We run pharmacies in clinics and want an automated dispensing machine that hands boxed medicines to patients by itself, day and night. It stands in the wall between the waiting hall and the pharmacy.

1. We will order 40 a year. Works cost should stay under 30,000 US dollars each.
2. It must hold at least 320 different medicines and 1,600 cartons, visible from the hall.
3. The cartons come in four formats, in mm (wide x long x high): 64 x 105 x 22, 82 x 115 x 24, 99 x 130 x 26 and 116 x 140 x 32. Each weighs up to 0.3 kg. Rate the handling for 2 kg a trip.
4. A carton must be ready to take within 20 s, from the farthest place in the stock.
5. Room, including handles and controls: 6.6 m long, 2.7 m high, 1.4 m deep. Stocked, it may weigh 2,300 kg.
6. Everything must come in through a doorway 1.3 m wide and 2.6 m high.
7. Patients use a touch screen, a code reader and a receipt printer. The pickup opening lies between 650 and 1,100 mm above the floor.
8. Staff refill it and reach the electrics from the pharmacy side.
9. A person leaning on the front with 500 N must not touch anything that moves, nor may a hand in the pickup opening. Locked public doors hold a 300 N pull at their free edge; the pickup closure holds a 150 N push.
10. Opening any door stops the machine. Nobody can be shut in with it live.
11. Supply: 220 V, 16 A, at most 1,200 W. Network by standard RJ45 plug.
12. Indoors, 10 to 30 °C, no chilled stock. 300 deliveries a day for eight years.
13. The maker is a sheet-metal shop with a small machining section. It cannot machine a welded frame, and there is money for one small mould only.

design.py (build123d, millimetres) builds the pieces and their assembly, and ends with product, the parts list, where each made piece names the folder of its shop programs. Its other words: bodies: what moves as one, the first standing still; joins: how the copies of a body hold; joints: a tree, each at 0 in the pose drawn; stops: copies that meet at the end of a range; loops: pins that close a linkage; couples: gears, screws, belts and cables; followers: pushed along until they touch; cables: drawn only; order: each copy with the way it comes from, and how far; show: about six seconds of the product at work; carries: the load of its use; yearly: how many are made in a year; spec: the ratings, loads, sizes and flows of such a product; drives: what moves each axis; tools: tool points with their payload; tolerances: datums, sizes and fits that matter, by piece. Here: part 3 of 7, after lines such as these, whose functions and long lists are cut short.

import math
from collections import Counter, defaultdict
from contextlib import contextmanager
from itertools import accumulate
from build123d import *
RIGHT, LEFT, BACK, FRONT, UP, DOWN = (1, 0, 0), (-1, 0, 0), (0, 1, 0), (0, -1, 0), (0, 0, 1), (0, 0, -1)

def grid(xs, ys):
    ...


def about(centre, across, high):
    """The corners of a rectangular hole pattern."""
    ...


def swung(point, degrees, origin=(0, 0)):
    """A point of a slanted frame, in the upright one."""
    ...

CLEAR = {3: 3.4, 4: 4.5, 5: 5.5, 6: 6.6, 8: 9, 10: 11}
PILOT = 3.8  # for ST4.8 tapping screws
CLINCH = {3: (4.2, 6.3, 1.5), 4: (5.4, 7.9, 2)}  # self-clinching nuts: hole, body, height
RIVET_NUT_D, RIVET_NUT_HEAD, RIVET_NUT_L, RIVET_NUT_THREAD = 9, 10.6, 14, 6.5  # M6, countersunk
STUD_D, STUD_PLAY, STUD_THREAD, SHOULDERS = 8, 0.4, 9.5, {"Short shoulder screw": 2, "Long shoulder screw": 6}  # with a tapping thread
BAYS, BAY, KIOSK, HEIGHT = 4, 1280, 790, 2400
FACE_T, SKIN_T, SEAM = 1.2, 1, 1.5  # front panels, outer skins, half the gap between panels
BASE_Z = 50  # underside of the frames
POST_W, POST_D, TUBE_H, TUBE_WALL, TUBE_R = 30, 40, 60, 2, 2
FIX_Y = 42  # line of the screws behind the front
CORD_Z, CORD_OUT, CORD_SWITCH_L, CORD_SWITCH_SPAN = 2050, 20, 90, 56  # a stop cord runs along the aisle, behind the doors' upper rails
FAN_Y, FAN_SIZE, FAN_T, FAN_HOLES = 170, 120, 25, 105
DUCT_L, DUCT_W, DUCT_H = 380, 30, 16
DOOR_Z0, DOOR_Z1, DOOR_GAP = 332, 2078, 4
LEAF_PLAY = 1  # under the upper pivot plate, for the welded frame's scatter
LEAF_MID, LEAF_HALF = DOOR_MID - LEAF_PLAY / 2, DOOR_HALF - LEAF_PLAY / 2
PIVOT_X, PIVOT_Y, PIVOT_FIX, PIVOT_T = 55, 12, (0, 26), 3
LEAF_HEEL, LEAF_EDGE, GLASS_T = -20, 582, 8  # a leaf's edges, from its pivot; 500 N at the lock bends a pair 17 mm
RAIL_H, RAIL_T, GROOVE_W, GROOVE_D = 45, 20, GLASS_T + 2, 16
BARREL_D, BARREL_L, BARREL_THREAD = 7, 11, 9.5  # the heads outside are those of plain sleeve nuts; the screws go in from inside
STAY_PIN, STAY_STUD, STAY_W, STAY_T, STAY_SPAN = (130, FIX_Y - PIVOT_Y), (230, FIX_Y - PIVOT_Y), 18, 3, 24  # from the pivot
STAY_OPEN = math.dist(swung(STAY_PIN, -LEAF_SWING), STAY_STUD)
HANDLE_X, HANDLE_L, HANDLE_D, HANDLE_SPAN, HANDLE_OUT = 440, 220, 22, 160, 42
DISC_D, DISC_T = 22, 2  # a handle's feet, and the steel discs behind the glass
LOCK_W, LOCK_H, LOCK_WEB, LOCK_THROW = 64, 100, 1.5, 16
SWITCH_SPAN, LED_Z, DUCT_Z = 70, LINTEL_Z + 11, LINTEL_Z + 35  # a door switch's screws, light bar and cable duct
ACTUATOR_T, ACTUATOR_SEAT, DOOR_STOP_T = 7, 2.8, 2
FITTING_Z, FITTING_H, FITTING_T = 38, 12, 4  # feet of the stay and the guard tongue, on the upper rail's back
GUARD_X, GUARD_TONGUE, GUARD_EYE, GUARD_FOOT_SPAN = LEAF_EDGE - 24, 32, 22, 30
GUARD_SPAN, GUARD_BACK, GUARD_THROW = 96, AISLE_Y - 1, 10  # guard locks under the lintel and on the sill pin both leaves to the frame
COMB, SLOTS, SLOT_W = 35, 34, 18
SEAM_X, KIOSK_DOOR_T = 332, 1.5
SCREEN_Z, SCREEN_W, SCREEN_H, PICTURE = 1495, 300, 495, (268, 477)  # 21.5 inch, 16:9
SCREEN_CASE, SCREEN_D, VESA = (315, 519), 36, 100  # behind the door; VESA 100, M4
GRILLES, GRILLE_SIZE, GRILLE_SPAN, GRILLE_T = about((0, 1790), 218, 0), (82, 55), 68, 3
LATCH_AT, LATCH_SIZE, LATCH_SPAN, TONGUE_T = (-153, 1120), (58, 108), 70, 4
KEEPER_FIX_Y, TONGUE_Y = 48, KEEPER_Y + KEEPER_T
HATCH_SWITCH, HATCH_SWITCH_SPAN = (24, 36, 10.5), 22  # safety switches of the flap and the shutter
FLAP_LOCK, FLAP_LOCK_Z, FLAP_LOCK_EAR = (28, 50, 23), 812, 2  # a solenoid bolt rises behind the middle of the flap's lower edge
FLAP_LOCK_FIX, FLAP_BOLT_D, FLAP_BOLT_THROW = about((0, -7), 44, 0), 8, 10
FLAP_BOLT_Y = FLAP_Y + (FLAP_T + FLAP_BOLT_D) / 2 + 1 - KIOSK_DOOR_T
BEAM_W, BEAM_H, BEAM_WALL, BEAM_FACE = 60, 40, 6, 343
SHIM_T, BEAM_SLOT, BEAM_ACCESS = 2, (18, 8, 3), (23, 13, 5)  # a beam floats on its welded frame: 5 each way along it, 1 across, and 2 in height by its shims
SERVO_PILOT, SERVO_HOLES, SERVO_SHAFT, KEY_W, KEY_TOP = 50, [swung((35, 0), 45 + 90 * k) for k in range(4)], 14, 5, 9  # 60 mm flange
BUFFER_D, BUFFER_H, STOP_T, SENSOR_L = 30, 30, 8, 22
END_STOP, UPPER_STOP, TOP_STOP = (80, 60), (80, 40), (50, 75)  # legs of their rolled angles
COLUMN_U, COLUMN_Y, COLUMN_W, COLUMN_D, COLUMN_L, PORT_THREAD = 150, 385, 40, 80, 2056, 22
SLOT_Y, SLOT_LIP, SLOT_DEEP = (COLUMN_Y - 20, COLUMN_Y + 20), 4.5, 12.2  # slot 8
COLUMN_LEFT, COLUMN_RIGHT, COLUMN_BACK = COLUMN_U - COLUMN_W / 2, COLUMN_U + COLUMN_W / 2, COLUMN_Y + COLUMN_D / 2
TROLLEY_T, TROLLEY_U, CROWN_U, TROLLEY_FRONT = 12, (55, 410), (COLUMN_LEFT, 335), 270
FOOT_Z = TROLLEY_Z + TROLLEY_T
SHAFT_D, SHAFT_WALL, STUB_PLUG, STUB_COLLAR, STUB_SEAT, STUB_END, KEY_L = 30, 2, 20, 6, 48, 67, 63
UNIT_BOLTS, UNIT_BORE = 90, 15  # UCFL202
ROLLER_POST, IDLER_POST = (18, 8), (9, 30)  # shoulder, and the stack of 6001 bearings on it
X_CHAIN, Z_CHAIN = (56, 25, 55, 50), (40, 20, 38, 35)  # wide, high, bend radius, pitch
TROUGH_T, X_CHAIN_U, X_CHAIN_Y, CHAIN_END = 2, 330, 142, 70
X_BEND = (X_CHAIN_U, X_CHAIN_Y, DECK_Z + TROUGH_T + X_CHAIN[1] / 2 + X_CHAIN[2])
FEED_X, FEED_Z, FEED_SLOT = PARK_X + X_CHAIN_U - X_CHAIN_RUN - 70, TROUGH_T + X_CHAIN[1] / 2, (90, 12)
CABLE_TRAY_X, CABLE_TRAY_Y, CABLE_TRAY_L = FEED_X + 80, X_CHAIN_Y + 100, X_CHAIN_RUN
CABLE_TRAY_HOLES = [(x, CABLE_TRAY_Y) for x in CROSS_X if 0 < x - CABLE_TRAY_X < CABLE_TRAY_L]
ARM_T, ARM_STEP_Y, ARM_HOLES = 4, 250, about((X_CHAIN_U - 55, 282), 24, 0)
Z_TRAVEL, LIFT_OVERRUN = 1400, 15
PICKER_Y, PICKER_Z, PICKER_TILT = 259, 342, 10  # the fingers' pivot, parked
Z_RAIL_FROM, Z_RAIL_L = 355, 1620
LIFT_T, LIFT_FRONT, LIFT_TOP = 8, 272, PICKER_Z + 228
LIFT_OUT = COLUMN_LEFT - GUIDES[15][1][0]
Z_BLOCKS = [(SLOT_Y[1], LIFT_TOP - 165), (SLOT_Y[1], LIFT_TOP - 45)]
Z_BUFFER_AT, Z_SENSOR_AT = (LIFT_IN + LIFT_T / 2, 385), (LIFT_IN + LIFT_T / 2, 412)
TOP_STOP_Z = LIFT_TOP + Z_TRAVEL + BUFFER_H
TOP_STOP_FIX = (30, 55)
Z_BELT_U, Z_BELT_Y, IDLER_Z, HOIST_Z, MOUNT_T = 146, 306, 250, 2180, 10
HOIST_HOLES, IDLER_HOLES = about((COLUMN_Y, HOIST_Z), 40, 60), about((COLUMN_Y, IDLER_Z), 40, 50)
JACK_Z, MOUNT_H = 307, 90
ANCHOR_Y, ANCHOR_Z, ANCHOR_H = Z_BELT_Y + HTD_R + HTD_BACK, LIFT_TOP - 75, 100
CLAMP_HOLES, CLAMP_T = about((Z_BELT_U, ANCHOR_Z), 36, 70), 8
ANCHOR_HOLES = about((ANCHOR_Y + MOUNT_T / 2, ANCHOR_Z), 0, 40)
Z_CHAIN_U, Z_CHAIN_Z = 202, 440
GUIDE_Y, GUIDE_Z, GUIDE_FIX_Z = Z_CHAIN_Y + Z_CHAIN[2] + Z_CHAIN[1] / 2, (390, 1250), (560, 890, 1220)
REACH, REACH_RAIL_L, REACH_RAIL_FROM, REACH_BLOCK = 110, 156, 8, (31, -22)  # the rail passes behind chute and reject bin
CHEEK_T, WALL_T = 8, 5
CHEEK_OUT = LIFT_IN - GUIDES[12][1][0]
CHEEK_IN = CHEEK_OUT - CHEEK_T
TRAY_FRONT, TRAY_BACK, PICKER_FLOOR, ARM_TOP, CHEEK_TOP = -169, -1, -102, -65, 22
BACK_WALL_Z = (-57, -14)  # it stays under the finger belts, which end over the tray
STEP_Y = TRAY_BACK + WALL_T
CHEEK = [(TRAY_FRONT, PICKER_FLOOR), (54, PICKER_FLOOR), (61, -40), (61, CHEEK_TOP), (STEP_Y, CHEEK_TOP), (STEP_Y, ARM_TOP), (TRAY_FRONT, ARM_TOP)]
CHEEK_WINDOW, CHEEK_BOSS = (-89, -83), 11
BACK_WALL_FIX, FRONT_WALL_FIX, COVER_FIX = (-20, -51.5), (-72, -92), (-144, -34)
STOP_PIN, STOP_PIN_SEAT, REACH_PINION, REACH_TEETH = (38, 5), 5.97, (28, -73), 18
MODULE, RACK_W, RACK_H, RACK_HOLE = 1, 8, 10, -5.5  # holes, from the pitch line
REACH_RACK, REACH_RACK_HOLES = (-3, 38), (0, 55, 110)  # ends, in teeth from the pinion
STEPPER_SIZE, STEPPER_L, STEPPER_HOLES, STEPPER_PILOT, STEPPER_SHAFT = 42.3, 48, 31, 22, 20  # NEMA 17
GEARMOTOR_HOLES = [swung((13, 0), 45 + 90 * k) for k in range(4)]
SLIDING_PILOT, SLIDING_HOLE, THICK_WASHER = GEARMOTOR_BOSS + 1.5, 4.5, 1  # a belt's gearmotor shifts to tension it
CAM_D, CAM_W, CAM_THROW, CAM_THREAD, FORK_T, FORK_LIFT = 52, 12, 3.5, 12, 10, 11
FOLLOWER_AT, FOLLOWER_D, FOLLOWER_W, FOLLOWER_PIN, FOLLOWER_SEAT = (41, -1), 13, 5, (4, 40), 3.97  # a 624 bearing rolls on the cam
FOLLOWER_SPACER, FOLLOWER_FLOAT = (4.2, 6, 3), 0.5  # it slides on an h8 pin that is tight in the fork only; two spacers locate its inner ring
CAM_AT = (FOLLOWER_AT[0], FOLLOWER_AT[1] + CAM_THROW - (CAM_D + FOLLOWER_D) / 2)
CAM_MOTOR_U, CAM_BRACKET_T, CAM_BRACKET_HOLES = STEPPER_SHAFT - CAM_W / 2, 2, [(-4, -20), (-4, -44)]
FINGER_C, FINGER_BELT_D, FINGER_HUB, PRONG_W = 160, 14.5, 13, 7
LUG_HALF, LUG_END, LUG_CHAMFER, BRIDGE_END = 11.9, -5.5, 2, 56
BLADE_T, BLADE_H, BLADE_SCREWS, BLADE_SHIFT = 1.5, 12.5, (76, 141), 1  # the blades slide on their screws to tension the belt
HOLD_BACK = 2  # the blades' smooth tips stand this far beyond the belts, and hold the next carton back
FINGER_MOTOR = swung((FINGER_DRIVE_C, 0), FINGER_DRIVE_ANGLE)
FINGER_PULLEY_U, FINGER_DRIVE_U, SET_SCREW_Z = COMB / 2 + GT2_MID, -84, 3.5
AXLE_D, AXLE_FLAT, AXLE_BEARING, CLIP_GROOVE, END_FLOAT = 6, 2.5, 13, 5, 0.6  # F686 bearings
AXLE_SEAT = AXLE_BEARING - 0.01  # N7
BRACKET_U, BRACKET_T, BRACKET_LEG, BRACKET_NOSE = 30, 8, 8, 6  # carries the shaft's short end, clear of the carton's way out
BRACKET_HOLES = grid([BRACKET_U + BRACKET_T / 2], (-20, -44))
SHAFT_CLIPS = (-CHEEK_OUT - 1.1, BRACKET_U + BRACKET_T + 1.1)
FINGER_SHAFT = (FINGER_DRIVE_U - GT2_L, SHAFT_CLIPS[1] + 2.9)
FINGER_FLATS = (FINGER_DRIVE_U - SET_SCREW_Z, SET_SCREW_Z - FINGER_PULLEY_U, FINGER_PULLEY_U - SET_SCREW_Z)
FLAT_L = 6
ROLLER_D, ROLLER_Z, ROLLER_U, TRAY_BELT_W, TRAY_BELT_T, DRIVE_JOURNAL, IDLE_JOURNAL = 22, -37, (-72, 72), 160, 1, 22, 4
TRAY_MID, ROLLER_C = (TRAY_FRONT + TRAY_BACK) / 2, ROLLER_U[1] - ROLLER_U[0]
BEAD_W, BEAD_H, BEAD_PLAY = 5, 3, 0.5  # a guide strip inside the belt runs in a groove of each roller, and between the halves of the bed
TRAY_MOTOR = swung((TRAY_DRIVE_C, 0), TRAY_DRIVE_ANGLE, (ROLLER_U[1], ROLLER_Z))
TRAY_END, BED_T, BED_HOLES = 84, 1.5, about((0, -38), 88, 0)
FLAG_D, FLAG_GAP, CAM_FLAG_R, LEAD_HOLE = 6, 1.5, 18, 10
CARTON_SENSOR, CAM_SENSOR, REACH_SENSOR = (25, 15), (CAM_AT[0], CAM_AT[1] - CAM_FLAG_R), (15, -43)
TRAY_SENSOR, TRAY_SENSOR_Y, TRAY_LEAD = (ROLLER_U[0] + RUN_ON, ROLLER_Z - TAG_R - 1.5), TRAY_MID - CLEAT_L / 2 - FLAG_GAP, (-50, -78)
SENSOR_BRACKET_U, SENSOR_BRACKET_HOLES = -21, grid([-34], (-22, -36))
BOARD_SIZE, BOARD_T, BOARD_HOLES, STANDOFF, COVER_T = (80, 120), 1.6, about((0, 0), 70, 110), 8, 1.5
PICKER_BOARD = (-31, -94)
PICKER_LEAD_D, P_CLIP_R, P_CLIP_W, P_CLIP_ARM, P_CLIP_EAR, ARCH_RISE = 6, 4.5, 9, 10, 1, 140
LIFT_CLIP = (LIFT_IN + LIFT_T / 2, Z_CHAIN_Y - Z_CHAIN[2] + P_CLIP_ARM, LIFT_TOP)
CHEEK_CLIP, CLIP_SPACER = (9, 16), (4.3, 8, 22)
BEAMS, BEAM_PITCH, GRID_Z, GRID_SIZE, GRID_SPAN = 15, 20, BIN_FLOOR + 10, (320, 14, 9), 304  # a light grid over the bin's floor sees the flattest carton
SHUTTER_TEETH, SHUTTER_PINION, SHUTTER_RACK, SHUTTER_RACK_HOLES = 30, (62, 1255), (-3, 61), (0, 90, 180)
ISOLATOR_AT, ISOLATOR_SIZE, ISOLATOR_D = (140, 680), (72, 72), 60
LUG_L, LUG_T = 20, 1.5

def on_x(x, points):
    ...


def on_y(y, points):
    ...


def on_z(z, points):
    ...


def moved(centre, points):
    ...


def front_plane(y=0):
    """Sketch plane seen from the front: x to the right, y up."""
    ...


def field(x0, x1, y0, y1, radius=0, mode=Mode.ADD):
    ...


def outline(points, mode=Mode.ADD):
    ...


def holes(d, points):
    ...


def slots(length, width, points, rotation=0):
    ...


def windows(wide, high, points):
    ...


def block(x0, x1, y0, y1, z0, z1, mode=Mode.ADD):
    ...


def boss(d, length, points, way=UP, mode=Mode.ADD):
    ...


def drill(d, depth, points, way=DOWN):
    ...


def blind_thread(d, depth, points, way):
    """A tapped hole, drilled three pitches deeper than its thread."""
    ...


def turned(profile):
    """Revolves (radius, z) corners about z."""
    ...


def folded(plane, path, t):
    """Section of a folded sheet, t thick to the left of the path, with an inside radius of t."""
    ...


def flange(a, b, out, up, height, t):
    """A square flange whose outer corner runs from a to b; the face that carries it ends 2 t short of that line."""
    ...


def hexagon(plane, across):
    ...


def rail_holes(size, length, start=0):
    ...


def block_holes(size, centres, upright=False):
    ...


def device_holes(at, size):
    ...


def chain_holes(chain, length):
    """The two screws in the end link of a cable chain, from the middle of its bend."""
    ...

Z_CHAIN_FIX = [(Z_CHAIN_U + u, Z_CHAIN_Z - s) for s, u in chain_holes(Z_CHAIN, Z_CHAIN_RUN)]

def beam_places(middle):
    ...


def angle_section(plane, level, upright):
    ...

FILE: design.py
def make_chain_arm():
    """Cranked up to the chain's driven end."""
    top = X_BEND[2] + X_CHAIN[2] - X_CHAIN[1] / 2 - FOOT_Z
    path = [(X_CHAIN_Y - 30, top - ARM_T), (ARM_STEP_Y, top - ARM_T), (ARM_STEP_Y, 0), (ARM_HOLES[0][1] + 8, 0)]
    with BuildPart() as arm:
        extrude(folded(Plane.YZ.offset(X_CHAIN_U - 78), path, ARM_T), amount=46)
        drill(CLEAR[5], ARM_T, on_z(ARM_T, ARM_HOLES))
        drill(4, ARM_T, on_z(top, moved((X_CHAIN_U, X_CHAIN_Y), chain_holes(X_CHAIN, CHAIN_END))))
    return arm.part


def make_column():
    """80 x 40 profile with six slots of 8 and two screw ports."""
    slot = [(0, 4.1), (-SLOT_LIP, 4.1), (-SLOT_LIP, 10), (-6.5, 10), (-SLOT_DEEP, 4.5)]
    slot += [(x, -y) for x, y in slot[::-1]]
    ports = about((0, 0), 0, COLUMN_D / 2)
    with BuildPart() as column:
        with BuildSketch():
            Rectangle(COLUMN_W, COLUMN_D)
            chamfer(vertices(), 1.5)
            for port, end in zip(ports, (-90, 90)):
                for turn in (0, 180, end):
                    outline([swung((x + COLUMN_W / 2, y), turn, port) for x, y in slot], Mode.SUBTRACT)
            windows(31, 14, [(0, 0)])
            windows(5, 5, about((0, 0), 30, 70))
            holes(6.8, ports)
        extrude(amount=COLUMN_L)
        drill(8, PORT_THREAD, on_z(COLUMN_L, ports))
        drill(8, PORT_THREAD, on_z(0, ports), UP)
    return column.part


def make_shaft_tube():
    with BuildPart() as tube:
        with BuildSketch():
            Circle(SHAFT_D / 2)
            Circle(SHAFT_D / 2 - SHAFT_WALL, mode=Mode.SUBTRACT)
        extrude(amount=COLUMN_L + 2 * (TROLLEY_T - STUB_SEAT - STUB_COLLAR))
    return tube.part


def shaft_end_profile():
    plug, seat, end = SHAFT_D / 2 - SHAFT_WALL - 0.1, UNIT_BORE / 2, SERVO_SHAFT / 2 - 0.01
    collar = -STUB_SEAT - STUB_COLLAR
    return [(0, collar - STUB_PLUG), (plug - 1, collar - STUB_PLUG), (plug, collar - STUB_PLUG + 1), (plug, collar), (SHAFT_D / 2, collar),
            (SHAFT_D / 2, -STUB_SEAT), (seat, -STUB_SEAT), (seat, -0.5), (end, 0), (end, STUB_END - 1), (end - 1, STUB_END), (0, STUB_END)]


def make_shaft_end():
    """Welded into the tube between centres, and straightened to 0.1; z = 0 is the trolley's outer face. Keyway to DIN 6885."""
    with BuildPart() as stub:
        turned(shaft_end_profile())
        with BuildSketch(Plane.YZ.offset(KEY_TOP - KEY_W)):
            with Locations((0, STUB_END / 2)):
                SlotOverall(KEY_L, KEY_W, rotation=90)
        extrude(amount=KEY_W, mode=Mode.SUBTRACT)
    return stub.part


def bearing_post_profile(shoulder, stack):
    """The washer bears on the seat's end and the inner ring; the wide bore lets a roller be set to its track."""
    top, bore = shoulder + stack, CLEAR[8] / 2
    return [(bore, 0), (8, 0), (8, shoulder), (6, shoulder), (6, top - 0.5), (5.5, top), (bore, top)]


def make_roller_post():
    with BuildPart() as stud:
        turned(bearing_post_profile(*ROLLER_POST))
    return stud.part


# ---------------------------------------------------------------- lift axis

def make_idler_post():
    with BuildPart() as stud:
        turned(bearing_post_profile(*IDLER_POST))
    return stud.part


def make_nut_strip():
    heights = rail_holes(15, Z_RAIL_L, Z_RAIL_FROM) + [TOP_STOP_Z + z for z in TOP_STOP_FIX]
    with BuildPart() as strip:
        block(0, 5, -6, 6, Z_RAIL_FROM, heights[-1] + 15)
        drill(4, 5, [(0, 0, z) for z in heights], RIGHT)
    return strip.part


def make_hoist_plate():
    with BuildPart() as plate:
        with BuildSketch(Plane.YZ):
            field(Z_BELT_Y - 36, COLUMN_BACK, HOIST_Z - MOUNT_H / 2, HOIST_Z + MOUNT_H / 2, 6)
            holes(SERVO_PILOT + 0.2, [(Z_BELT_Y, HOIST_Z)])
            holes(CLEAR[5], moved((Z_BELT_Y, HOIST_Z), SERVO_HOLES))
            holes(CLEAR[6], HOIST_HOLES)
        extrude(amount=MOUNT_T)
    return plate.part


def make_idler_plate():
    with BuildPart() as plate:
        with BuildSketch(Plane.YZ):
            field(Z_BELT_Y - 20, COLUMN_BACK, IDLER_Z - MOUNT_H / 2, IDLER_Z + MOUNT_H / 2, 6)
            holes(8, [(Z_BELT_Y, IDLER_Z)])
            slots(19, 7.2, IDLER_HOLES, 90)
        extrude(amount=MOUNT_T)
    return plate.part


def make_jack_block():
    """Its screw pushes the idler plate down to tension the lift belt; the plate's own four screws then hold the setting."""
    with BuildPart() as bar:
        block(0, MOUNT_T, -32, 32, -10, 10)
        drill(CLEAR[6], MOUNT_T, [(0, y - COLUMN_Y, 0) for y in SLOT_Y], RIGHT)
        drill(5, 20, [(MOUNT_T / 2, 0, 10)])
    return bar.part


TOP_STOP_THREADS = [(COLUMN_LEFT - u, COLUMN_BACK - y) for u, y in (Z_BUFFER_AT, Z_SENSOR_AT)]


def make_top_stop():
    with BuildPart() as stop:
        extrude(angle_section(front_plane(), *TOP_STOP), amount=-58)
        drill(8, STOP_T, on_z(STOP_T, TOP_STOP_THREADS))
        drill(CLEAR[4], STOP_T, [(0, COLUMN_BACK - SLOT_Y[1], z) for z in TOP_STOP_FIX], RIGHT)
    return stop.part


def make_chain_guide():
    with BuildPart() as guide:
        path = [(Z_CHAIN_U + 24, GUIDE_Y + TROUGH_T), (COLUMN_RIGHT, GUIDE_Y + TROUGH_T), (COLUMN_RIGHT, SLOT_Y[0] - 12)]
        extrude(folded(Plane.XY.offset(GUIDE_Z[0]), path, TROUGH_T), amount=GUIDE_Z[1] - GUIDE_Z[0])
        drill(CLEAR[6], TROUGH_T, [(COLUMN_RIGHT, SLOT_Y[0], z) for z in GUIDE_FIX_Z], RIGHT)
        drill(CLINCH[4][0], TROUGH_T, on_y(GUIDE_Y, Z_CHAIN_FIX), BACK)
    return guide.part


REACH_RAIL_HOLES = [(y, REACH_BLOCK[1]) for y in rail_holes(12, REACH_RAIL_L, REACH_RAIL_FROM)]
REACH_PITCH_LINE = REACH_PINION[1] + REACH_TEETH * MODULE / 2
REACH_RACK_FIX = [(REACH_PINION[0] + y, REACH_PITCH_LINE - RACK_HOLE) for y in REACH_RACK_HOLES]


def make_lift_plate():
    def tilted(points):
        return [swung(p, PICKER_TILT, (PICKER_Y, PICKER_Z)) for p in points]

    with BuildPart() as plate:
        with BuildSketch(Plane.YZ):
            low = FOOT_Z + BUFFER_H + LIFT_OVERRUN
            outline([(LIFT_FRONT, low + 30), (360, low), (COLUMN_BACK, low), (COLUMN_BACK, LIFT_TOP), (320, LIFT_TOP), (LIFT_FRONT, PICKER_Z + 40)])
            fillet(vertices(), 5)
            holes(CLEAR[4], block_holes(15, Z_BLOCKS, upright=True))
            holes(CLEAR[5], ANCHOR_HOLES)
            holes(3, tilted(REACH_RAIL_HOLES + REACH_RACK_FIX))
            holes(FLAG_D, tilted([REACH_SENSOR]))
            with Locations(*tilted(moved(STOP_PIN, [(REACH / 2, 0)]))):  # its ends stop the slide's pin
                RectangleRounded(REACH + 6, 9, 2, rotation=PICKER_TILT, mode=Mode.SUBTRACT)
        extrude(amount=LIFT_T)
        blind_thread(4, 8, on_x(LIFT_T / 2, [LIFT_CLIP[1:]]), DOWN)
    return plate.part


def make_belt_anchor():
    with BuildPart() as anchor:
        with BuildSketch(front_plane(MOUNT_T)):
            field(LIFT_OUT, Z_CHAIN_U + 20, ANCHOR_Z - ANCHOR_H / 2, ANCHOR_Z + ANCHOR_H / 2, 3)
            holes(5, CLAMP_HOLES)
            holes(4, [(Z_CHAIN_U + u, Z_CHAIN_Z - s) for s, u in chain_holes(Z_CHAIN, CHAIN_END)])
        extrude(amount=MOUNT_T)
        blind_thread(5, 14, on_x(LIFT_OUT, moved((-ANCHOR_Y, 0), ANCHOR_HOLES)), RIGHT)
    return anchor.part


# ---------------------------------------------------------------- picker

def cheek_edge_threads():
    middle = CHEEK_T / 2
    blind_thread(4, 8, [(middle, STEP_Y, z) for z in BACK_WALL_FIX] + [(middle, TRAY_FRONT, z) for z in FRONT_WALL_FIX], BACK)
    blind_thread(4, 8, [(middle, y, PICKER_FLOOR) for y in COVER_FIX], UP)


def make_slide_cheek():
    with BuildPart() as cheek:
        with BuildSketch(Plane.YZ):
            outline(CHEEK)
            holes(STOP_PIN_SEAT, [STOP_PIN])
            holes(CLEAR[3], block_holes(12, [REACH_BLOCK]) + about(REACH_PINION, STEPPER_HOLES, STEPPER_HOLES))
            holes(STEPPER_PILOT + 0.2, [REACH_PINION])
            holes(8, [REACH_SENSOR])
            slots(80, 20, [CHEEK_WINDOW])
        extrude(amount=CHEEK_T)
        cheek_edge_threads()
    return cheek.part


def make_motor_cheek():
    with BuildPart() as cheek:
        with BuildSketch(Plane.YZ):
            outline(CHEEK)
            field(-CHEEK_BOSS, CHEEK_BOSS, -CHEEK_BOSS, CHEEK_TOP, 4)
            holes(AXLE_SEAT, [(0, 0)])
            holes(SLIDING_PILOT, [FINGER_MOTOR])
            holes(SLIDING_HOLE, moved(FINGER_MOTOR, GEARMOTOR_HOLES))
            holes(8, [CARTON_SENSOR])
            holes(LEAD_HOLE, [CAM_SENSOR])
            holes(4, [CHEEK_CLIP])
            slots(80, 20, [CHEEK_WINDOW])
        extrude(amount=CHEEK_T)
        cheek_edge_threads()
    return cheek.part


CHEEK_U = (-CHEEK_IN - CHEEK_T / 2, CHEEK_IN + CHEEK_T / 2)


def make_tray_back():
    with BuildPart() as wall:
        with BuildSketch(front_plane(WALL_T)):
            field(-CHEEK_OUT - 3, TRAY_END, *BACK_WALL_Z, 3)
            holes(AXLE_SEAT, grid(ROLLER_U, [ROLLER_Z]))
            holes(CLEAR[4], grid(CHEEK_U, BACK_WALL_FIX))
            holes(CLEAR[3], BED_HOLES)
            holes(4, CAM_BRACKET_HOLES + BRACKET_HOLES + SENSOR_BRACKET_HOLES)
        extrude(amount=WALL_T)
    return wall.part


def make_tray_front():
    with BuildPart() as wall:
        with BuildSketch(front_plane()):
            field(-CHEEK_OUT - 3, TRAY_END, PICKER_FLOOR, 25, 3)
            holes(AXLE_SEAT, grid(ROLLER_U, [ROLLER_Z]))
            holes(CLEAR[4], grid(CHEEK_U, FRONT_WALL_FIX))
            holes(CLEAR[3], BED_HOLES)
            holes(SLIDING_HOLE, moved(TRAY_MOTOR, GEARMOTOR_HOLES))
            holes(SLIDING_PILOT, [TRAY_MOTOR])
            holes(8, [TRAY_SENSOR])
            holes(LEAD_HOLE, [TRAY_LEAD])
        extrude(amount=WALL_T)
    return wall.part


def make_tray_bed():
    """Half of the bed; its flange seats on a tray wall at y = 0."""
    t, half, top = BED_T, ROLLER_C / 2 - 14, ROLLER_Z + ROLLER_D / 2
    with BuildPart() as bed:
        with BuildSketch(Plane.XY.offset(top)):
            field(-half, half, 2 * t, TRAY_MID - TRAY_FRONT - BEAD_W)
        extrude(amount=-t)
        flange((-half, 0, top), (half, 0, top), FRONT, DOWN, 18, t)
        drill(CLINCH[3][0], t, on_y(0, BED_HOLES), BACK)
    return bed.part


def make_picker_cover():
    with BuildPart() as cover:
        with BuildSketch():
            field(-CHEEK_OUT - 3, CHEEK_OUT + 3, TRAY_FRONT, 52, 3)
            holes(CLEAR[4], grid(CHEEK_U, COVER_FIX))
            holes(4.2, moved(PICKER_BOARD, BOARD_HOLES))
            slots(40, 5, [(45, y) for y in range(-79, -9, 12)])
        extrude(amount=-COVER_T)
    return cover.part


def roller_profile(journal):
    """z = 0 is the back wall's inner face; the front journal stands this far beyond the front wall's."""
    span, r, axle = TRAY_BACK - TRAY_FRONT, ROLLER_D / 2, AXLE_D / 2
    shoulder, body = 1 + END_FLOAT / 2, 2  # the bearings' flanges are 1 thick
    near, far, floor = (span - BEAD_W) / 2 - BEAD_PLAY, (span + BEAD_W) / 2 + BEAD_PLAY, r - BEAD_H - BEAD_PLAY
    return [(0, -4), (axle - 0.5, -4), (axle, -3.5), (axle, shoulder), (4, shoulder), (4, body), (r, body),
            (r, near), (floor, near), (floor, far), (r, far), (r, span - body), (4, span - body),
            (4, span - shoulder), (axle, span - shoulder), (axle, span + journal - 0.5), (axle - 0.5, span + journal), (0, span + journal)]


ROLLER_FLAT = TRAY_BACK - TRAY_FRONT + WALL_T + 1 + SET_SCREW_Z


def make_drive_roller():
    with BuildPart() as roller:
        turned(roller_profile(DRIVE_JOURNAL))
        block(AXLE_FLAT, AXLE_D, -AXLE_D, AXLE_D, ROLLER_FLAT - FLAT_L / 2, ROLLER_FLAT + FLAT_L / 2, Mode.SUBTRACT)
    return roller.part


def make_idle_roller():
    with BuildPart() as roller:
        turned(roller_profile(IDLE_JOURNAL))
    return roller.part

def make_finger_shaft():
    """Pivot of the fork and drive of its belts; grooves to DIN 6799."""
    (z0, z1), r = FINGER_SHAFT, AXLE_D / 2
    grooves = [p for z in (SHAFT_CLIPS[0] - 0.8, SHAFT_CLIPS[1]) for p in ((r, z), (CLIP_GROOVE / 2, z), (CLIP_GROOVE / 2, z + 0.8), (r, z + 0.8))]
    with BuildPart() as shaft:
        turned([(0, z0), (r - 0.5, z0), (r, z0 + 0.5), *grooves, (r, z1 - 0.5), (r - 0.5, z1), (0, z1)])
        for z in FINGER_FLATS:
            block(AXLE_FLAT, AXLE_D, -AXLE_D, AXLE_D, z - FLAT_L / 2, z + FLAT_L / 2, Mode.SUBTRACT)
    return shaft.part


def make_shaft_bracket():
    back, foot = STEP_Y + BRACKET_LEG, BRACKET_HOLES[-1][1] - 5
    with BuildPart() as bracket:
        with BuildSketch(Plane.YZ):
            outline([(0, BRACKET_NOSE), (back, BRACKET_NOSE), (back, foot), (STEP_Y, foot), (STEP_Y, -BRACKET_NOSE), (0, -BRACKET_NOSE)])
            Circle(BRACKET_NOSE)
            holes(8, [(0, 0)])
        extrude(amount=BRACKET_T)
        drill(CLEAR[4], BRACKET_LEG, on_y(back, moved((-BRACKET_U, 0), BRACKET_HOLES)), FRONT)
    return bracket.part


def make_fork():
    """Its two prongs lie inside the finger belts; the cam's roller turns in the window of its bridge."""
    inner, outer, tip = (COMB - PRONG_W) / 2, (COMB + PRONG_W) / 2, FINGER_C - 9
    half = [(LUG_HALF, LUG_END), (LUG_HALF, 10), (outer, 10), (outer, tip), (inner, tip), (inner, BRIDGE_END)]
    with BuildPart() as fork:
        with BuildSketch():
            outline(half + [(-x, y) for x, y in half[::-1]])
            windows(FOLLOWER_W + 2 * FOLLOWER_SPACER[2] + FOLLOWER_FLOAT, FOLLOWER_D + 4, [(0, FOLLOWER_AT[0])])
        extrude(amount=FORK_T / 2, both=True)
        chamfer(fork.faces().sort_by(Axis.Y)[0].edges().sort_by(Axis.Z)[-1], LUG_CHAMFER)  # stays inside the belts' turn
        drill(8, 2 * LUG_HALF, [(-LUG_HALF, 0, 0)], RIGHT)
        drill(FOLLOWER_SEAT, 2 * outer, [(-outer, *FOLLOWER_AT)], RIGHT)
        drill(3.1, 2 * outer, [(-outer, y, 0) for y in BLADE_SCREWS], RIGHT)
    return fork.part


def make_blade():
    tip = FINGER_C + HOLD_BACK + (FINGER_BELT_D - BLADE_H) / 2
    with BuildPart() as blade:
        with BuildSketch(Plane.YZ):
            SlotCenterPoint(((BLADE_SCREWS[0] + tip) / 2, 0), (tip, 0), BLADE_H)
            slots(3.1 + 2 * BLADE_SHIFT, 3.1, grid(BLADE_SCREWS, [0]))
            holes(3.1, [(FINGER_C, 0)])
        extrude(amount=BLADE_T / 2, both=True)
    return blade.part


def make_cam():
    """An eccentric disc; its set screw enters on the half of the rim that never bears."""
    with BuildPart() as cam:
        with BuildSketch():
            with Locations((0, CAM_THROW)):
                Circle(CAM_D / 2)
            holes(5, [(0, 0)])
            holes(FLAG_D, [(0, CAM_FLAG_R)])
        extrude(amount=CAM_W)
        drill(4, CAM_D, [(0, 0, CAM_W / 2)], RIGHT)
        drill(CLEAR[4], CAM_D, [(CAM_THREAD, 0, CAM_W / 2)], RIGHT)
    return cam.part


def make_cam_bracket():
    t, low = CAM_BRACKET_T, CAM_AT[1] - 21
    with BuildPart() as bracket:
        extrude(folded(Plane.XY.offset(low), [(-12, STEP_Y), (CAM_MOTOR_U, STEP_Y), (CAM_MOTOR_U, CAM_AT[0] + 21)], t), amount=41)
        drill(STEPPER_PILOT + 0.2, t, on_x(CAM_MOTOR_U, [CAM_AT]), LEFT)
        drill(CLEAR[3], t, on_x(CAM_MOTOR_U, about(CAM_AT, STEPPER_HOLES, STEPPER_HOLES)), LEFT)
        drill(CLEAR[4], t, on_y(STEP_Y, CAM_BRACKET_HOLES), BACK)
    return bracket.part


def make_sensor_bracket():
    """Holds the cam's home sensor between two nuts."""
    t, (y, z) = CAM_BRACKET_T, CAM_SENSOR
    path = [(SENSOR_BRACKET_HOLES[0][0] - 6, STEP_Y), (SENSOR_BRACKET_U, STEP_Y), (SENSOR_BRACKET_U, y + 10)]
    with BuildPart() as bracket:
        extrude(folded(Plane.XY.offset(z - 10), path, t), amount=42)
        drill(8.2, t, on_x(SENSOR_BRACKET_U, [CAM_SENSOR]), LEFT)
        drill(CLEAR[4], t, on_y(STEP_Y, SENSOR_BRACKET_HOLES), BACK)
    return bracket.part


PINION_HUB, BACKLASH = 14, 0.1


def gear_outline(plane, teeth, module=MODULE):
    """Involute teeth of 20 degrees, one of them on +x."""
    pitch, pressure = teeth * module / 2, math.radians(20)
    base, root, tip = pitch * math.cos(pressure), pitch - 1.25 * module, pitch + module
    start = max(base, root)

    def half_angle(r):
        roll = math.acos(min(base / r, 1))
        return math.degrees((math.pi * module / 2 - BACKLASH) / (2 * pitch) + math.tan(pressure) - pressure - math.tan(roll) + roll)

    with BuildSketch(plane) as gear:
        with BuildLine():
            for k in range(teeth):
                def at(r, side, tooth=k):
                    return swung((r, 0), 360 * tooth / teeth + side * half_angle(r))

                for side in (-1, 1):
                    ThreePointArc(at(start, side), at(pitch, side), at(tip, side))
                    if root < start:
                        Line(at(root, side), at(start, side))
                ThreePointArc(at(tip, -1), at(tip, 0), at(tip, 1))
                Line(at(root, 1), at(root, -1, k + 1))
        make_face()
    return gear.sketch


def pinion(teeth, bore):
    """Hub from z = 0, teeth above it; the set screw lies on +x."""
    with BuildPart() as gear:
        boss(PINION_HUB, RACK_W, [(0, 0, 0)])
        extrude(gear_outline(Plane.XY.offset(RACK_W), teeth), amount=RACK_W)
        drill(bore, 2 * RACK_W, [(0, 0, 0)], UP)
        drill(3, PINION_HUB, [(0, 0, RACK_W / 2)], RIGHT)
    return gear.part


def make_reach_pinion():
    return pinion(REACH_TEETH, 5)


def make_shutter_pinion():
    return pinion(SHUTTER_TEETH, 6)


def rack_gaps(module, first, last):
    """Corners of a row of tooth gaps; gap 0 lies at the origin, on the pitch line."""
    pitch, lean = math.pi * module, math.tan(math.radians(20))
    gap = [(side * (pitch / 4 + z * lean), z) for side, z in ((-1, module), (-1, -1.25 * module), (1, -1.25 * module), (1, module))]
    return [(k * pitch + x, z) for k in range(first, last + 1) for x, z in gap]


def rack(ends, fixings):
    """Along x, teeth up, pitch line on z = 0, a gap at the origin."""
    x0, x1 = round((ends[0] - 0.5) * math.pi * MODULE, 1), round((ends[1] + 0.5) * math.pi * MODULE, 1)
    with BuildPart() as bar:
        with BuildSketch(Plane.XZ):
            outline([(x0, MODULE - RACK_H), (x0, MODULE), *rack_gaps(MODULE, *ends), (x1, MODULE), (x1, MODULE - RACK_H)])
        extrude(amount=RACK_W / 2, both=True)
        drill(CLEAR[3], RACK_W, [(x, -RACK_W / 2, RACK_HOLE) for x in fixings], BACK)
    return bar.part


def make_reach_rack():
    return rack(REACH_RACK, REACH_RACK_HOLES)


def make_shutter_rack():
    return rack(SHUTTER_RACK, SHUTTER_RACK_HOLES)


def make_node_board():
    """Bus node with two stepper drivers, two bridges and four sensor inputs: one on the picker, and one in the kiosk, where three sockets stay spare."""
    with BuildPart() as board:
        with BuildSketch():
            Rectangle(*BOARD_SIZE)
            holes(3.2, BOARD_HOLES)
        extrude(amount=BOARD_T)
    return board.part


# ---------------------------------------------------------------- bought parts

def make_cap_screw(d, length):
    head, key = {3: (5.5, 2.5), 4: (7, 3), 5: (8.5, 4), 6: (10, 5), 8: (13, 6), 10: (16, 8)}[d]
    with BuildPart() as screw:
        turned([(0, -length), (d / 2, -length), (d / 2, 0), (head / 2, 0), (head / 2, d), (0, d)])
        extrude(hexagon(Plane.XY.offset(d), key), amount=-0.55 * d, mode=Mode.SUBTRACT)
    return screw.part


def make_button_screw(d, length):
    head, key = {3: (5.7, 2), 4: (7.6, 2.5), 5: (9.5, 3), 6: (10.5, 4)}[d]
    with BuildPart() as screw:
        turned([(0, -length), (d / 2, -length), (d / 2, 0), (head / 2, 0), (head / 2, 0.15 * d), (d / 2, 0.55 * d), (0, 0.55 * d)])
        extrude(hexagon(Plane.XY.offset(0.55 * d), key), amount=-0.35 * d, mode=Mode.SUBTRACT)
    return screw.part


def make_set_screw(d, length):
    with BuildPart() as screw:
        boss(d, length, [(0, 0, 0)], DOWN)
        extrude(hexagon(Plane.XY, d / 2), amount=-0.45 * d, mode=Mode.SUBTRACT)
    return screw.part


def make_tapping_screw(d, length):
    with BuildPart() as screw:
        turned([(0, -length), (0.5, -length), (d / 2, 0.8 * d - length), (d / 2, 0), (0.95 * d, 0), (0.95 * d, 2.3), (3, 4), (0, 4)])
        block(-2.2, 2.2, -0.5, 0.5, 2, 4, Mode.SUBTRACT)
        block(-0.5, 0.5, -2.2, 2.2, 2, 4, Mode.SUBTRACT)
    return screw.part


def make_shoulder_screw(shoulder):
    """The shoulder seats on z = 0."""
    top = shoulder + 2.5
    with BuildPart() as screw:
        turned([(0, -STUD_THREAD), (0.5, -STUD_THREAD), (2.4, 3.8 - STUD_THREAD), (2.4, 0), (STUD_D / 2, 0), (STUD_D / 2, shoulder),
                (6.5, shoulder), (6.5, top), (0, top)])
        extrude(hexagon(Plane.XY.offset(top), 4), amount=-2.5, mode=Mode.SUBTRACT)
    return screw.part


def make_nut(d, across, high):
    with BuildPart() as nut:
        extrude(hexagon(Plane.XY, across), amount=high)
        Hole(d / 2)
    return nut.part


def make_clinch_nut(d):
    hole, body, high = CLINCH[d]
    with BuildPart() as nut:
        turned([(d / 2, -0.9), (hole / 2, -0.9), (hole / 2, 0), (body / 2, 0), (body / 2, high), (d / 2, high)])
    return nut.part


def make_rivet_nut():
    """The collar that setting folds up behind the wall is left off"""
    r, head, neck = RIVET_NUT_D / 2, RIVET_NUT_HEAD / 2, RIVET_NUT_THREAD - RIVET_NUT_L
    with BuildPart() as nut:
        turned([(3, -RIVET_NUT_L), (r, -RIVET_NUT_L), (r, r - head), (head, 0), (3.6, 0), (3.6, neck), (3, neck)])
    return nut.part


def make_sleeve_nut():
    """Its head has no drive; the knurl under it keeps it from turning."""
    r = BARREL_D / 2
    with BuildPart() as nut:
        turned([(0, -BARREL_L), (r - 0.4, -BARREL_L), (r - 0.1, 0.5 - BARREL_L), (r - 0.1, -6), (r + 0.04, -5.5), (r + 0.04, 0),
                (5, 0), (5, 0.75), (2.5, 2.5), (0, 2.75)])
        drill(5, BARREL_THREAD, [(0, 0, -BARREL_L)], UP)
    return nut.part


def make_shim_pack():
    """Slotted, so that leaves go in or out with the screw in place."""
    with BuildPart() as shim:
        with BuildSketch():
            RectangleRounded(POST_W - 2 * TUBE_R, BEAM_W, 2)
            slots(BEAM_W + 8, 7, [(0, -BEAM_W / 2)], 90)
        extrude(amount=SHIM_T)
    return shim.part


def make_slot_nut():
    """For a slot of 8; z = 0 bears behind the slot's lips."""
    with BuildPart() as nut:
        with BuildSketch(Plane.YZ):
            outline([(6.75, 0), (6.75, -3.5), (4, -6.4), (-4, -6.4), (-6.75, -3.5), (-6.75, 0)])
        extrude(amount=11, both=True)
        Hole(3)
    return nut.part


def make_ring(bore, outside, high, collar=0):
    """Washers, standoffs, bushes and bearing rings; a collar is 1 thick, from z = 0."""
    with BuildPart() as ring:
        boss(outside, high, [(0, 0, 0)])
        if collar:
            boss(collar, 1, [(0, 0, 0)])
        Hole(bore / 2)
    return ring.part


def make_grommet(bore, hole, sheet, lip, high):
    with BuildPart() as grommet:
        r, out = hole / 2, hole / 2 + lip
        turned([(bore / 2, -high), (out, -high), (out, 0), (r, 0), (r, sheet), (out, sheet), (out, sheet + high), (bore / 2, sheet + high)])
    return grommet.part


def make_slot_grommet():
    long, high = FEED_SLOT
    with BuildPart() as grommet:
        for grow, z, thick, mode in ((0, 0, TROUGH_T, Mode.ADD), (2, -1.5, 1.5, Mode.ADD), (2, TROUGH_T, 1.5, Mode.ADD), (-2, -2, 8, Mode.SUBTRACT)):
            with BuildSketch(Plane.XY.offset(z)):
                SlotOverall(long + grow, high + grow)
            extrude(amount=thick, mode=mode)
    return grommet.part


def make_cable_duct():
    with BuildPart() as duct:
        block(-DUCT_L / 2, DUCT_L / 2, -DUCT_W / 2, DUCT_W / 2, 0, DUCT_H)
        block(-DUCT_L / 2, DUCT_L / 2, 1 - DUCT_W / 2, DUCT_W / 2 - 1, 1, DUCT_H - 1, Mode.SUBTRACT)
    return duct.part


def make_cable_clip():
    """Its ear seats on z = 0, round the screw; the lead passes along y. Band and rubber lining as one piece"""
    with BuildPart() as clip:
        with BuildSketch(front_plane()):
            field(-P_CLIP_W / 2, P_CLIP_ARM, 0, P_CLIP_EAR)
            with Locations((P_CLIP_ARM, P_CLIP_R)):
                Circle(P_CLIP_R)
                Circle(PICKER_LEAD_D / 2, mode=Mode.SUBTRACT)
        extrude(amount=P_CLIP_W / 2, both=True)
        drill(CLEAR[4], P_CLIP_EAR, [(0, 0, P_CLIP_EAR)])
    return clip.part


def make_cable_tray():
    with BuildPart() as tray:
        extrude(folded(Plane.YZ, [(-30, 25), (-30, 0), (30, 0), (30, 25)], SKIN_T), amount=CABLE_TRAY_L)
        drill(CLEAR[5], SKIN_T, on_z(SKIN_T, moved((-CABLE_TRAY_X, -CABLE_TRAY_Y), CABLE_TRAY_HOLES)))
    return tray.part


def make_e_clip():
    with BuildPart() as clip:
        with BuildSketch():
            Circle(5.5)
            Circle(2.5, mode=Mode.SUBTRACT)
            field(0, 6, -2.1, 2.1, mode=Mode.SUBTRACT)
        extrude(amount=0.7)
    return clip.part


def make_dowel(d, length):
    with BuildPart() as pin:
        boss(d, length, [(0, 0, 0)])
        chamfer(pin.edges().filter_by(GeomType.CIRCLE), 0.1 * d)
    return pin.part


def make_foot():
    with BuildPart() as foot:
        turned([(0, 0), (40, 0), (40, 5), (14, 22), (8, 26), (8, 95), (0, 95)])
        extrude(hexagon(Plane.XY.offset(25), 24), amount=9)
        extrude(hexagon(Plane.XY.offset(BASE_Z), 24), amount=-8)  # lock nut
    return foot.part


def make_glass():
    half = LEAF_HALF - RAIL_H + GROOVE_D - 1
    with BuildPart() as pane:
        with BuildSketch(Plane.XZ):
            field(LEAF_HEEL, LEAF_EDGE, -half, half)
            holes(12, about((HANDLE_X, 0), 0, HANDLE_SPAN))
        extrude(amount=GLASS_T / 2, both=True)
    return pane.part


def make_glazing_channel():
    with BuildPart() as channel:
        block(LEAF_HEEL, LEAF_EDGE, -GROOVE_W / 2, GROOVE_W / 2, 0, GROOVE_D)
        block(LEAF_HEEL, LEAF_EDGE, -GLASS_T / 2, GLASS_T / 2, 0, GROOVE_D - 1, Mode.SUBTRACT)
    return channel.part


def make_pivot_plate(hand):
    with BuildPart() as pivot:
        with BuildSketch():
            field(*sorted((-14 * hand, 38 * hand)), -10, FIX_Y - PIVOT_Y + 10, 4)
            holes(CLEAR[5], [(hand * x, FIX_Y - PIVOT_Y) for x in PIVOT_FIX])
        extrude(amount=PIVOT_T)
        turned([(0, PIVOT_T), (3.9, PIVOT_T), (3.9, 11), (3, 12), (0, 12)])
    return pivot.part


def make_handle():
    posts = [(0, 0, z) for z in (-HANDLE_SPAN / 2, HANDLE_SPAN / 2)]
    with BuildPart() as handle:
        boss(HANDLE_D, HANDLE_L, [(0, -HANDLE_OUT, -HANDLE_L / 2)])
        chamfer(handle.edges().filter_by(GeomType.CIRCLE), 1.5)
        boss(16, HANDLE_OUT, posts, FRONT)
        boss(DISC_D, 3, posts, FRONT)
        drill(6, 14, posts, FRONT)
    return handle.part


def make_lock_half(keyed):
    """Half of the oval; it saddles the leaf's edge, which lies on x = 0."""
    with BuildPart() as lock:
        with BuildSketch(front_plane(24)):
            with Locations((LOCK_WEB, 0)):
                SlotOverall(2 * LOCK_W, LOCK_H)
            field(LOCK_WEB, LOCK_H, -LOCK_H, LOCK_H, mode=Mode.SUBTRACT)
        extrude(amount=38)
        chamfer([e for e in lock.faces().sort_by(Axis.Y)[0].edges() if e.center().X < 0], 3)
        block(-LOCK_W, 0, -GLASS_T / 2, GLASS_T / 2, -LOCK_H, LOCK_H, Mode.SUBTRACT)
        if keyed:
            block(-30, LOCK_WEB, 8.9, 19.1, -15.1, 15.1, Mode.SUBTRACT)
            block(-30 - LOCK_THROW, -24, 8.9, 19.1, -20.1, 20.1, Mode.SUBTRACT)
            boss(26, 4, [(-20, -14, 0)], FRONT)
            block(-21, -19, -18, -12, -6, 6, Mode.SUBTRACT)
            boss(26, 1, [(-20, 24, 0)], BACK)  # thumb turn inside
            block(-22, -18, 24, 31, -12, 12)
        else:
            block(-18, LOCK_WEB, 8.5, 19.5, -17, 17, Mode.SUBTRACT)
    return lock.part


def make_lock_bolt():
    with BuildPart() as bolt:
        block(-30, LOCK_THROW + 1, 9, 19, -15, 15)
        block(-30, -24, 9, 19, -20, 20)
    return bolt.part


GUARD_PINS = about((0, PIVOT_Y + RAIL_T / 2 + GUARD_EYE - FIX_Y), BAY - 2 * (PIVOT_X + GUARD_X), 0)
GUARD_SLOT_Z = DOOR_GAP + LEAF_PLAY / 2 + RAIL_H - FITTING_Z


def guard_yoke(play, throw, mode):
    (x, y), z = GUARD_PINS[1], GUARD_SLOT_Z + GUARD_THROW
    block(-x - 5 - play, x + 5 + play, y - 5 - play, y + 5 + play, z, z + 4 + throw, mode)
    boss(7 + 2 * play, 1.5 * GUARD_THROW + 10 * play, on_z(z, GUARD_PINS), DOWN, mode)


def make_guard_lock():
    """Seats on z = 0; the leaves' tongues enter its two slots. Solenoid, spring and contacts are left off"""
    end = PIVOT_Y + RAIL_T / 2 + GUARD_TONGUE - FIX_Y
    with BuildPart() as lock:
        block(-GUARD_SPAN / 2 - 8, GUARD_SPAN / 2 + 8, -11, 11, 0, 3)
        block(-41, 41, -11, GUARD_BACK - FIX_Y, 0, 38)
        boss(24, 1, [(0, 3, 38)])  # escape release: it opens the contacts and keeps the bolt drawn
        block(-11, 11, 1, 5, 38, 45)
        drill(CLEAR[5], 3, on_z(3, about((0, 0), GUARD_SPAN, 0)))
        for x, _ in GUARD_PINS:
            block(x - 11, x + 11, -11, end, GUARD_SLOT_Z - 3.5, GUARD_SLOT_Z + 3.5, Mode.SUBTRACT)
        guard_yoke(0.05, GUARD_THROW, Mode.SUBTRACT)
    return lock.part


def make_guard_bolt():
    with BuildPart() as bolt:
        guard_yoke(0, 0, Mode.ADD)
    return bolt.part


def make_guard_tongue():
    """Its foot seats on y = 0."""
    with BuildPart() as tongue:
        block(-GUARD_FOOT_SPAN / 2 - 7, GUARD_FOOT_SPAN / 2 + 7, 0, FITTING_T, -FITTING_H / 2, FITTING_H / 2)
        block(-8, 8, 0, GUARD_TONGUE, -2, 2)
        chamfer(tongue.faces().sort_by(Axis.Y)[-1].edges(), 1)
        drill(8, 4, [(0, GUARD_EYE, 2)])
        drill(CLEAR[5], FITTING_T, on_y(0, about((0, 0), GUARD_FOOT_SPAN, 0)), BACK)
    return tongue.part


STAY_ARM_Z = (FITTING_H + STAY_T) / 2 + 0.1


def make_stay_bracket():
    """Its foot seats on y = 0; the arm is riveted on its pin."""
    y, top = STAY_PIN[1] - RAIL_T / 2, FITTING_H / 2
    with BuildPart() as bracket:
        block(-STAY_SPAN / 2 - 7, STAY_SPAN / 2 + 7, 0, FITTING_T, -top, top)
        block(-6, 6, 0, y + 6, -top, top)
        boss(6, STAY_T + 0.2, [(0, y, top)])
        boss(10, 1.5, [(0, y, top + STAY_T + 0.2)])
        drill(CLEAR[5], FITTING_T, on_y(0, about((0, 0), STAY_SPAN, 0)), BACK)
    return bracket.part


def make_stay_arm():
    near, far = STAY_STUD[0] - STAY_PIN[0] - 5, STAY_OPEN - STUD_PLAY / 2
    with BuildPart() as arm:
        with BuildSketch():
            SlotCenterPoint((far / 2 + 1, 0), (0, 0), STAY_W)
            holes(6.1, [(0, 0)])
            SlotCenterPoint(((near + far) / 2, 0), (far, 0), STUD_D + STUD_PLAY, mode=Mode.SUBTRACT)
        extrude(amount=STAY_T / 2, both=True)
    return arm.part


def make_door_switch():
    """Seats on z = 0; its face senses the actuator and holds it by a magnet."""
    with BuildPart() as switch:
        block(-45, 45, -10, 10, 0, 3)
        block(-26, 26, PIVOT_Y + RAIL_T / 2 + ACTUATOR_T - FIX_Y, 10, 0, 22)
        drill(CLEAR[5], 3, on_z(3, about((0, 0), SWITCH_SPAN, 0)))
    return switch.part


def make_door_magnet():
    """A door switch's coded actuator."""
    with BuildPart() as magnet:
        block(-10, 10, -7, 7, 0, ACTUATOR_T)
        drill(CLEAR[5], ACTUATOR_T, [(0, 0, ACTUATOR_T)])
        drill(10, ACTUATOR_T - ACTUATOR_SEAT, [(0, 0, ACTUATOR_T)])
    return magnet.part


def make_hatch_switch():
    wide, long, high = HATCH_SWITCH
    with BuildPart() as switch:
        with BuildSketch():
            RectangleRounded(wide, long, 2)
            holes(CLEAR[4], about((0, 0), 0, HATCH_SWITCH_SPAN))
        extrude(amount=high)
    return switch.part


def flap_plunger(play, throw, mode):
    boss(FLAP_BOLT_D + 2 * play, 35, [(0, FLAP_BOLT_Y, 15)], DOWN, mode)
    boss(FLAP_BOLT_D + 4 + 2 * play, 10 + throw, [(0, FLAP_BOLT_Y, -20)], DOWN, mode)


def make_flap_lock():
    """Seats on y = 0, its top on z = 0. Solenoid and spring are left off"""
    wide, long, thick = FLAP_LOCK
    with BuildPart() as lock:
        block(-wide / 2, wide / 2, 0, thick, -long, 0)
        chamfer(lock.faces().sort_by(Axis.Y)[-1].edges(), 3)
        block(-wide, wide, 0, FLAP_LOCK_EAR, -14, 0)
        drill(CLEAR[4], FLAP_LOCK_EAR, on_y(0, FLAP_LOCK_FIX), BACK)
        flap_plunger(0.05, FLAP_BOLT_THROW, Mode.SUBTRACT)
    return lock.part


def make_flap_bolt():
    with BuildPart() as bolt:
        flap_plunger(0, 0, Mode.ADD)
        chamfer(bolt.faces().sort_by(Axis.Z)[-1].edges(), 1.5)
    return bolt.part


def make_cord_switch():
    """Seats on y = 0; the cord is tied to its nose, on the left."""
    with BuildPart() as switch:
        block(20 - CORD_SWITCH_L, POST_W / 2, 0, 2 * CORD_OUT, -20, 20)
        fillet(switch.edges().filter_by(Axis.Y), 4)
        block(-10, 10, 0, 3, -CORD_SWITCH_SPAN / 2 - 7, CORD_SWITCH_SPAN / 2 + 7)
        boss(12, 20, [(-CORD_SWITCH_L, CORD_OUT, 0)], RIGHT)
        drill(CLEAR[5], 3, on_y(0, about((0, 0), 0, CORD_SWITCH_SPAN)), BACK)
    return switch.part


def make_cord_eye():
    """Its collar seats on z = 0; the cord passes along x."""
    with BuildPart() as eye:
        turned([(0, -STUD_THREAD), (0.5, -STUD_THREAD), (2.4, 3.8 - STUD_THREAD), (2.4, 0), (7, 0), (7, 2), (3, 4), (3, CORD_OUT - 6), (0, CORD_OUT - 6)])
        boss(18, 6.4, [(-3.2, 0, CORD_OUT)], RIGHT)
        drill(9, 6.4, [(-3.2, 0, CORD_OUT)], RIGHT)
    return eye.part


def make_light_grid():
    """Emitter or receiver; its lenses look out of the face on z = 0."""
    long, high, thick = GRID_SIZE
    with BuildPart() as bar:
        block(-long / 2, long / 2, -high / 2, high / 2, 0, thick)
        drill(3, 1, on_z(0, beam_places((0, 0))), UP)
        drill(CLEAR[3], thick, on_z(thick, about((0, 0), GRID_SPAN, 0)))
    return bar.part


def make_led_strip():
    with BuildPart() as strip:
        block(-550, 550, 0, 7, -8, 8)
        chamfer(strip.faces().sort_by(Axis.Y)[-1].edges().filter_by(Axis.X), 3)
    return strip.part


def make_fan():
    """Frame and rotor as one piece"""
    with BuildPart() as fan:
        with BuildSketch():
            RectangleRounded(FAN_SIZE, FAN_SIZE, 6)
            Circle(57.5, mode=Mode.SUBTRACT)
            Circle(21)
            holes(PILOT, about((0, 0), FAN_HOLES, FAN_HOLES))
        extrude(amount=-FAN_T)
        block(-59, 59, -2, 2, -3, 0)
        block(-2, 2, -59, 59, -3, 0)
        with Locations(*[Rot(0, 0, 360 * k / 7) * Pos(36, 0, -14) * Rot(35, 0, 0) for k in range(7)]):
            Box(37, 20, 1.5)
    return fan.part


def make_cartons(wide, long, high, count):
    """A lane's stock, end to end, as one piece"""
    joints = [p for k in range(1, count) for p in ((k * long - 3, high), (k * long, high - 10), (k * long + 3, high))]
    with BuildPart() as row:
        with BuildSketch(Plane.YZ):
            outline([(0, 0), (0, high), *joints, (count * long, high), (count * long, 0)])
        extrude(amount=wide / 2, both=True)
    return row.part


def make_screen():
    """Its case seats behind the door, and its rim stands through."""
    (wide, high), (case_w, case_h) = PICTURE, SCREEN_CASE
    with BuildPart() as screen:
        block(-SCREEN_W / 2, SCREEN_W / 2, -4, KIOSK_DOOR_T, -SCREEN_H / 2, SCREEN_H / 2)
        block(-case_w / 2, case_w / 2, KIOSK_DOOR_T, SCREEN_D, -case_h / 2, case_h / 2)
        block(-wide / 2 - 1.5, wide / 2 + 1.5, -4, -2, -high / 2 - 1.5, high / 2 + 1.5, Mode.SUBTRACT)
        drill(4, 8, on_y(SCREEN_D, about((0, 0), VESA, VESA)), FRONT)
    return screen.part


def make_screen_glass():
    with BuildPart() as glass:
        block(-PICTURE[0] / 2, PICTURE[0] / 2, -4, -2, -PICTURE[1] / 2, PICTURE[1] / 2)
    return glass.part


def make_device(size, radius, depth, mouths):
    """A panel unit: a face in front of the door, a case behind it, and its slots or windows as (x, z, wide, high)."""
    with BuildPart() as device:
        with BuildSketch(Plane.XZ):
            RectangleRounded(*size, radius)
        extrude(amount=6)
        block(10 - size[0] / 2, size[0] / 2 - 10, 0, depth, 2 - size[1] / 2, size[1] / 2 - 2)
        for x, z, wide, high in mouths:
            block(x - wide / 2, x + wide / 2, -6, -4, z - high / 2, z + high / 2, Mode.SUBTRACT)
        drill(3, 5, on_y(0, device_holes((0, 0), size)), FRONT)
    return device.part


def make_isolator():
    with BuildPart() as switch:
        add(make_device(ISOLATOR_SIZE, 5, ISOLATOR_D, []))
        boss(46, 14, [(0, 0, 0)], FRONT)
        block(-5, 5, -28, 0, -22, 22)
    return switch.part


def make_earth_lug():
    with BuildPart() as lug:
        with BuildSketch():
            Circle(4.5)
            field(0, 9, -2.5, 2.5)
            holes(4.3, [(0, 0)])
        extrude(amount=LUG_T)
        boss(6, 12, [(LUG_L, 0, 3)], LEFT)
    return lug.part


def make_speaker():
    with BuildPart() as speaker:
        with BuildSketch():
            RectangleRounded(78, 52, 8)
            holes(CLEAR[3], about((0, 0), GRILLE_SPAN, 0))
        extrude(amount=1.5)
        turned([(0, 0), (24, 0), (24, 3), (14, 11), (14, 20), (0, 20)])
        Cone(22, 8, 7, align=(Align.CENTER, Align.CENTER, Align.MIN), mode=Mode.SUBTRACT)
    return speaker.part


def make_latch():
    with BuildPart() as latch:
        with BuildSketch(Plane.XZ):
            RectangleRounded(*LATCH_SIZE, 22)
        extrude(amount=12)
        chamfer(latch.faces().sort_by(Axis.Y)[0].edges(), 3)
        boss(22, TONGUE_Y - 0.1, [(0, 0, 0)], BACK)
        drill(10.1, 80, [(0, -12, 0)], BACK)
        with BuildSketch(front_plane(16.1)):
            Circle(8.5)
            field(-9, 1.5, -9, 1.5, mode=Mode.INTERSECT)
        extrude(amount=6.2, mode=Mode.SUBTRACT)
        drill(4, 8, on_y(0, about((0, 0), 0, LATCH_SPAN)), FRONT)
    return latch.part
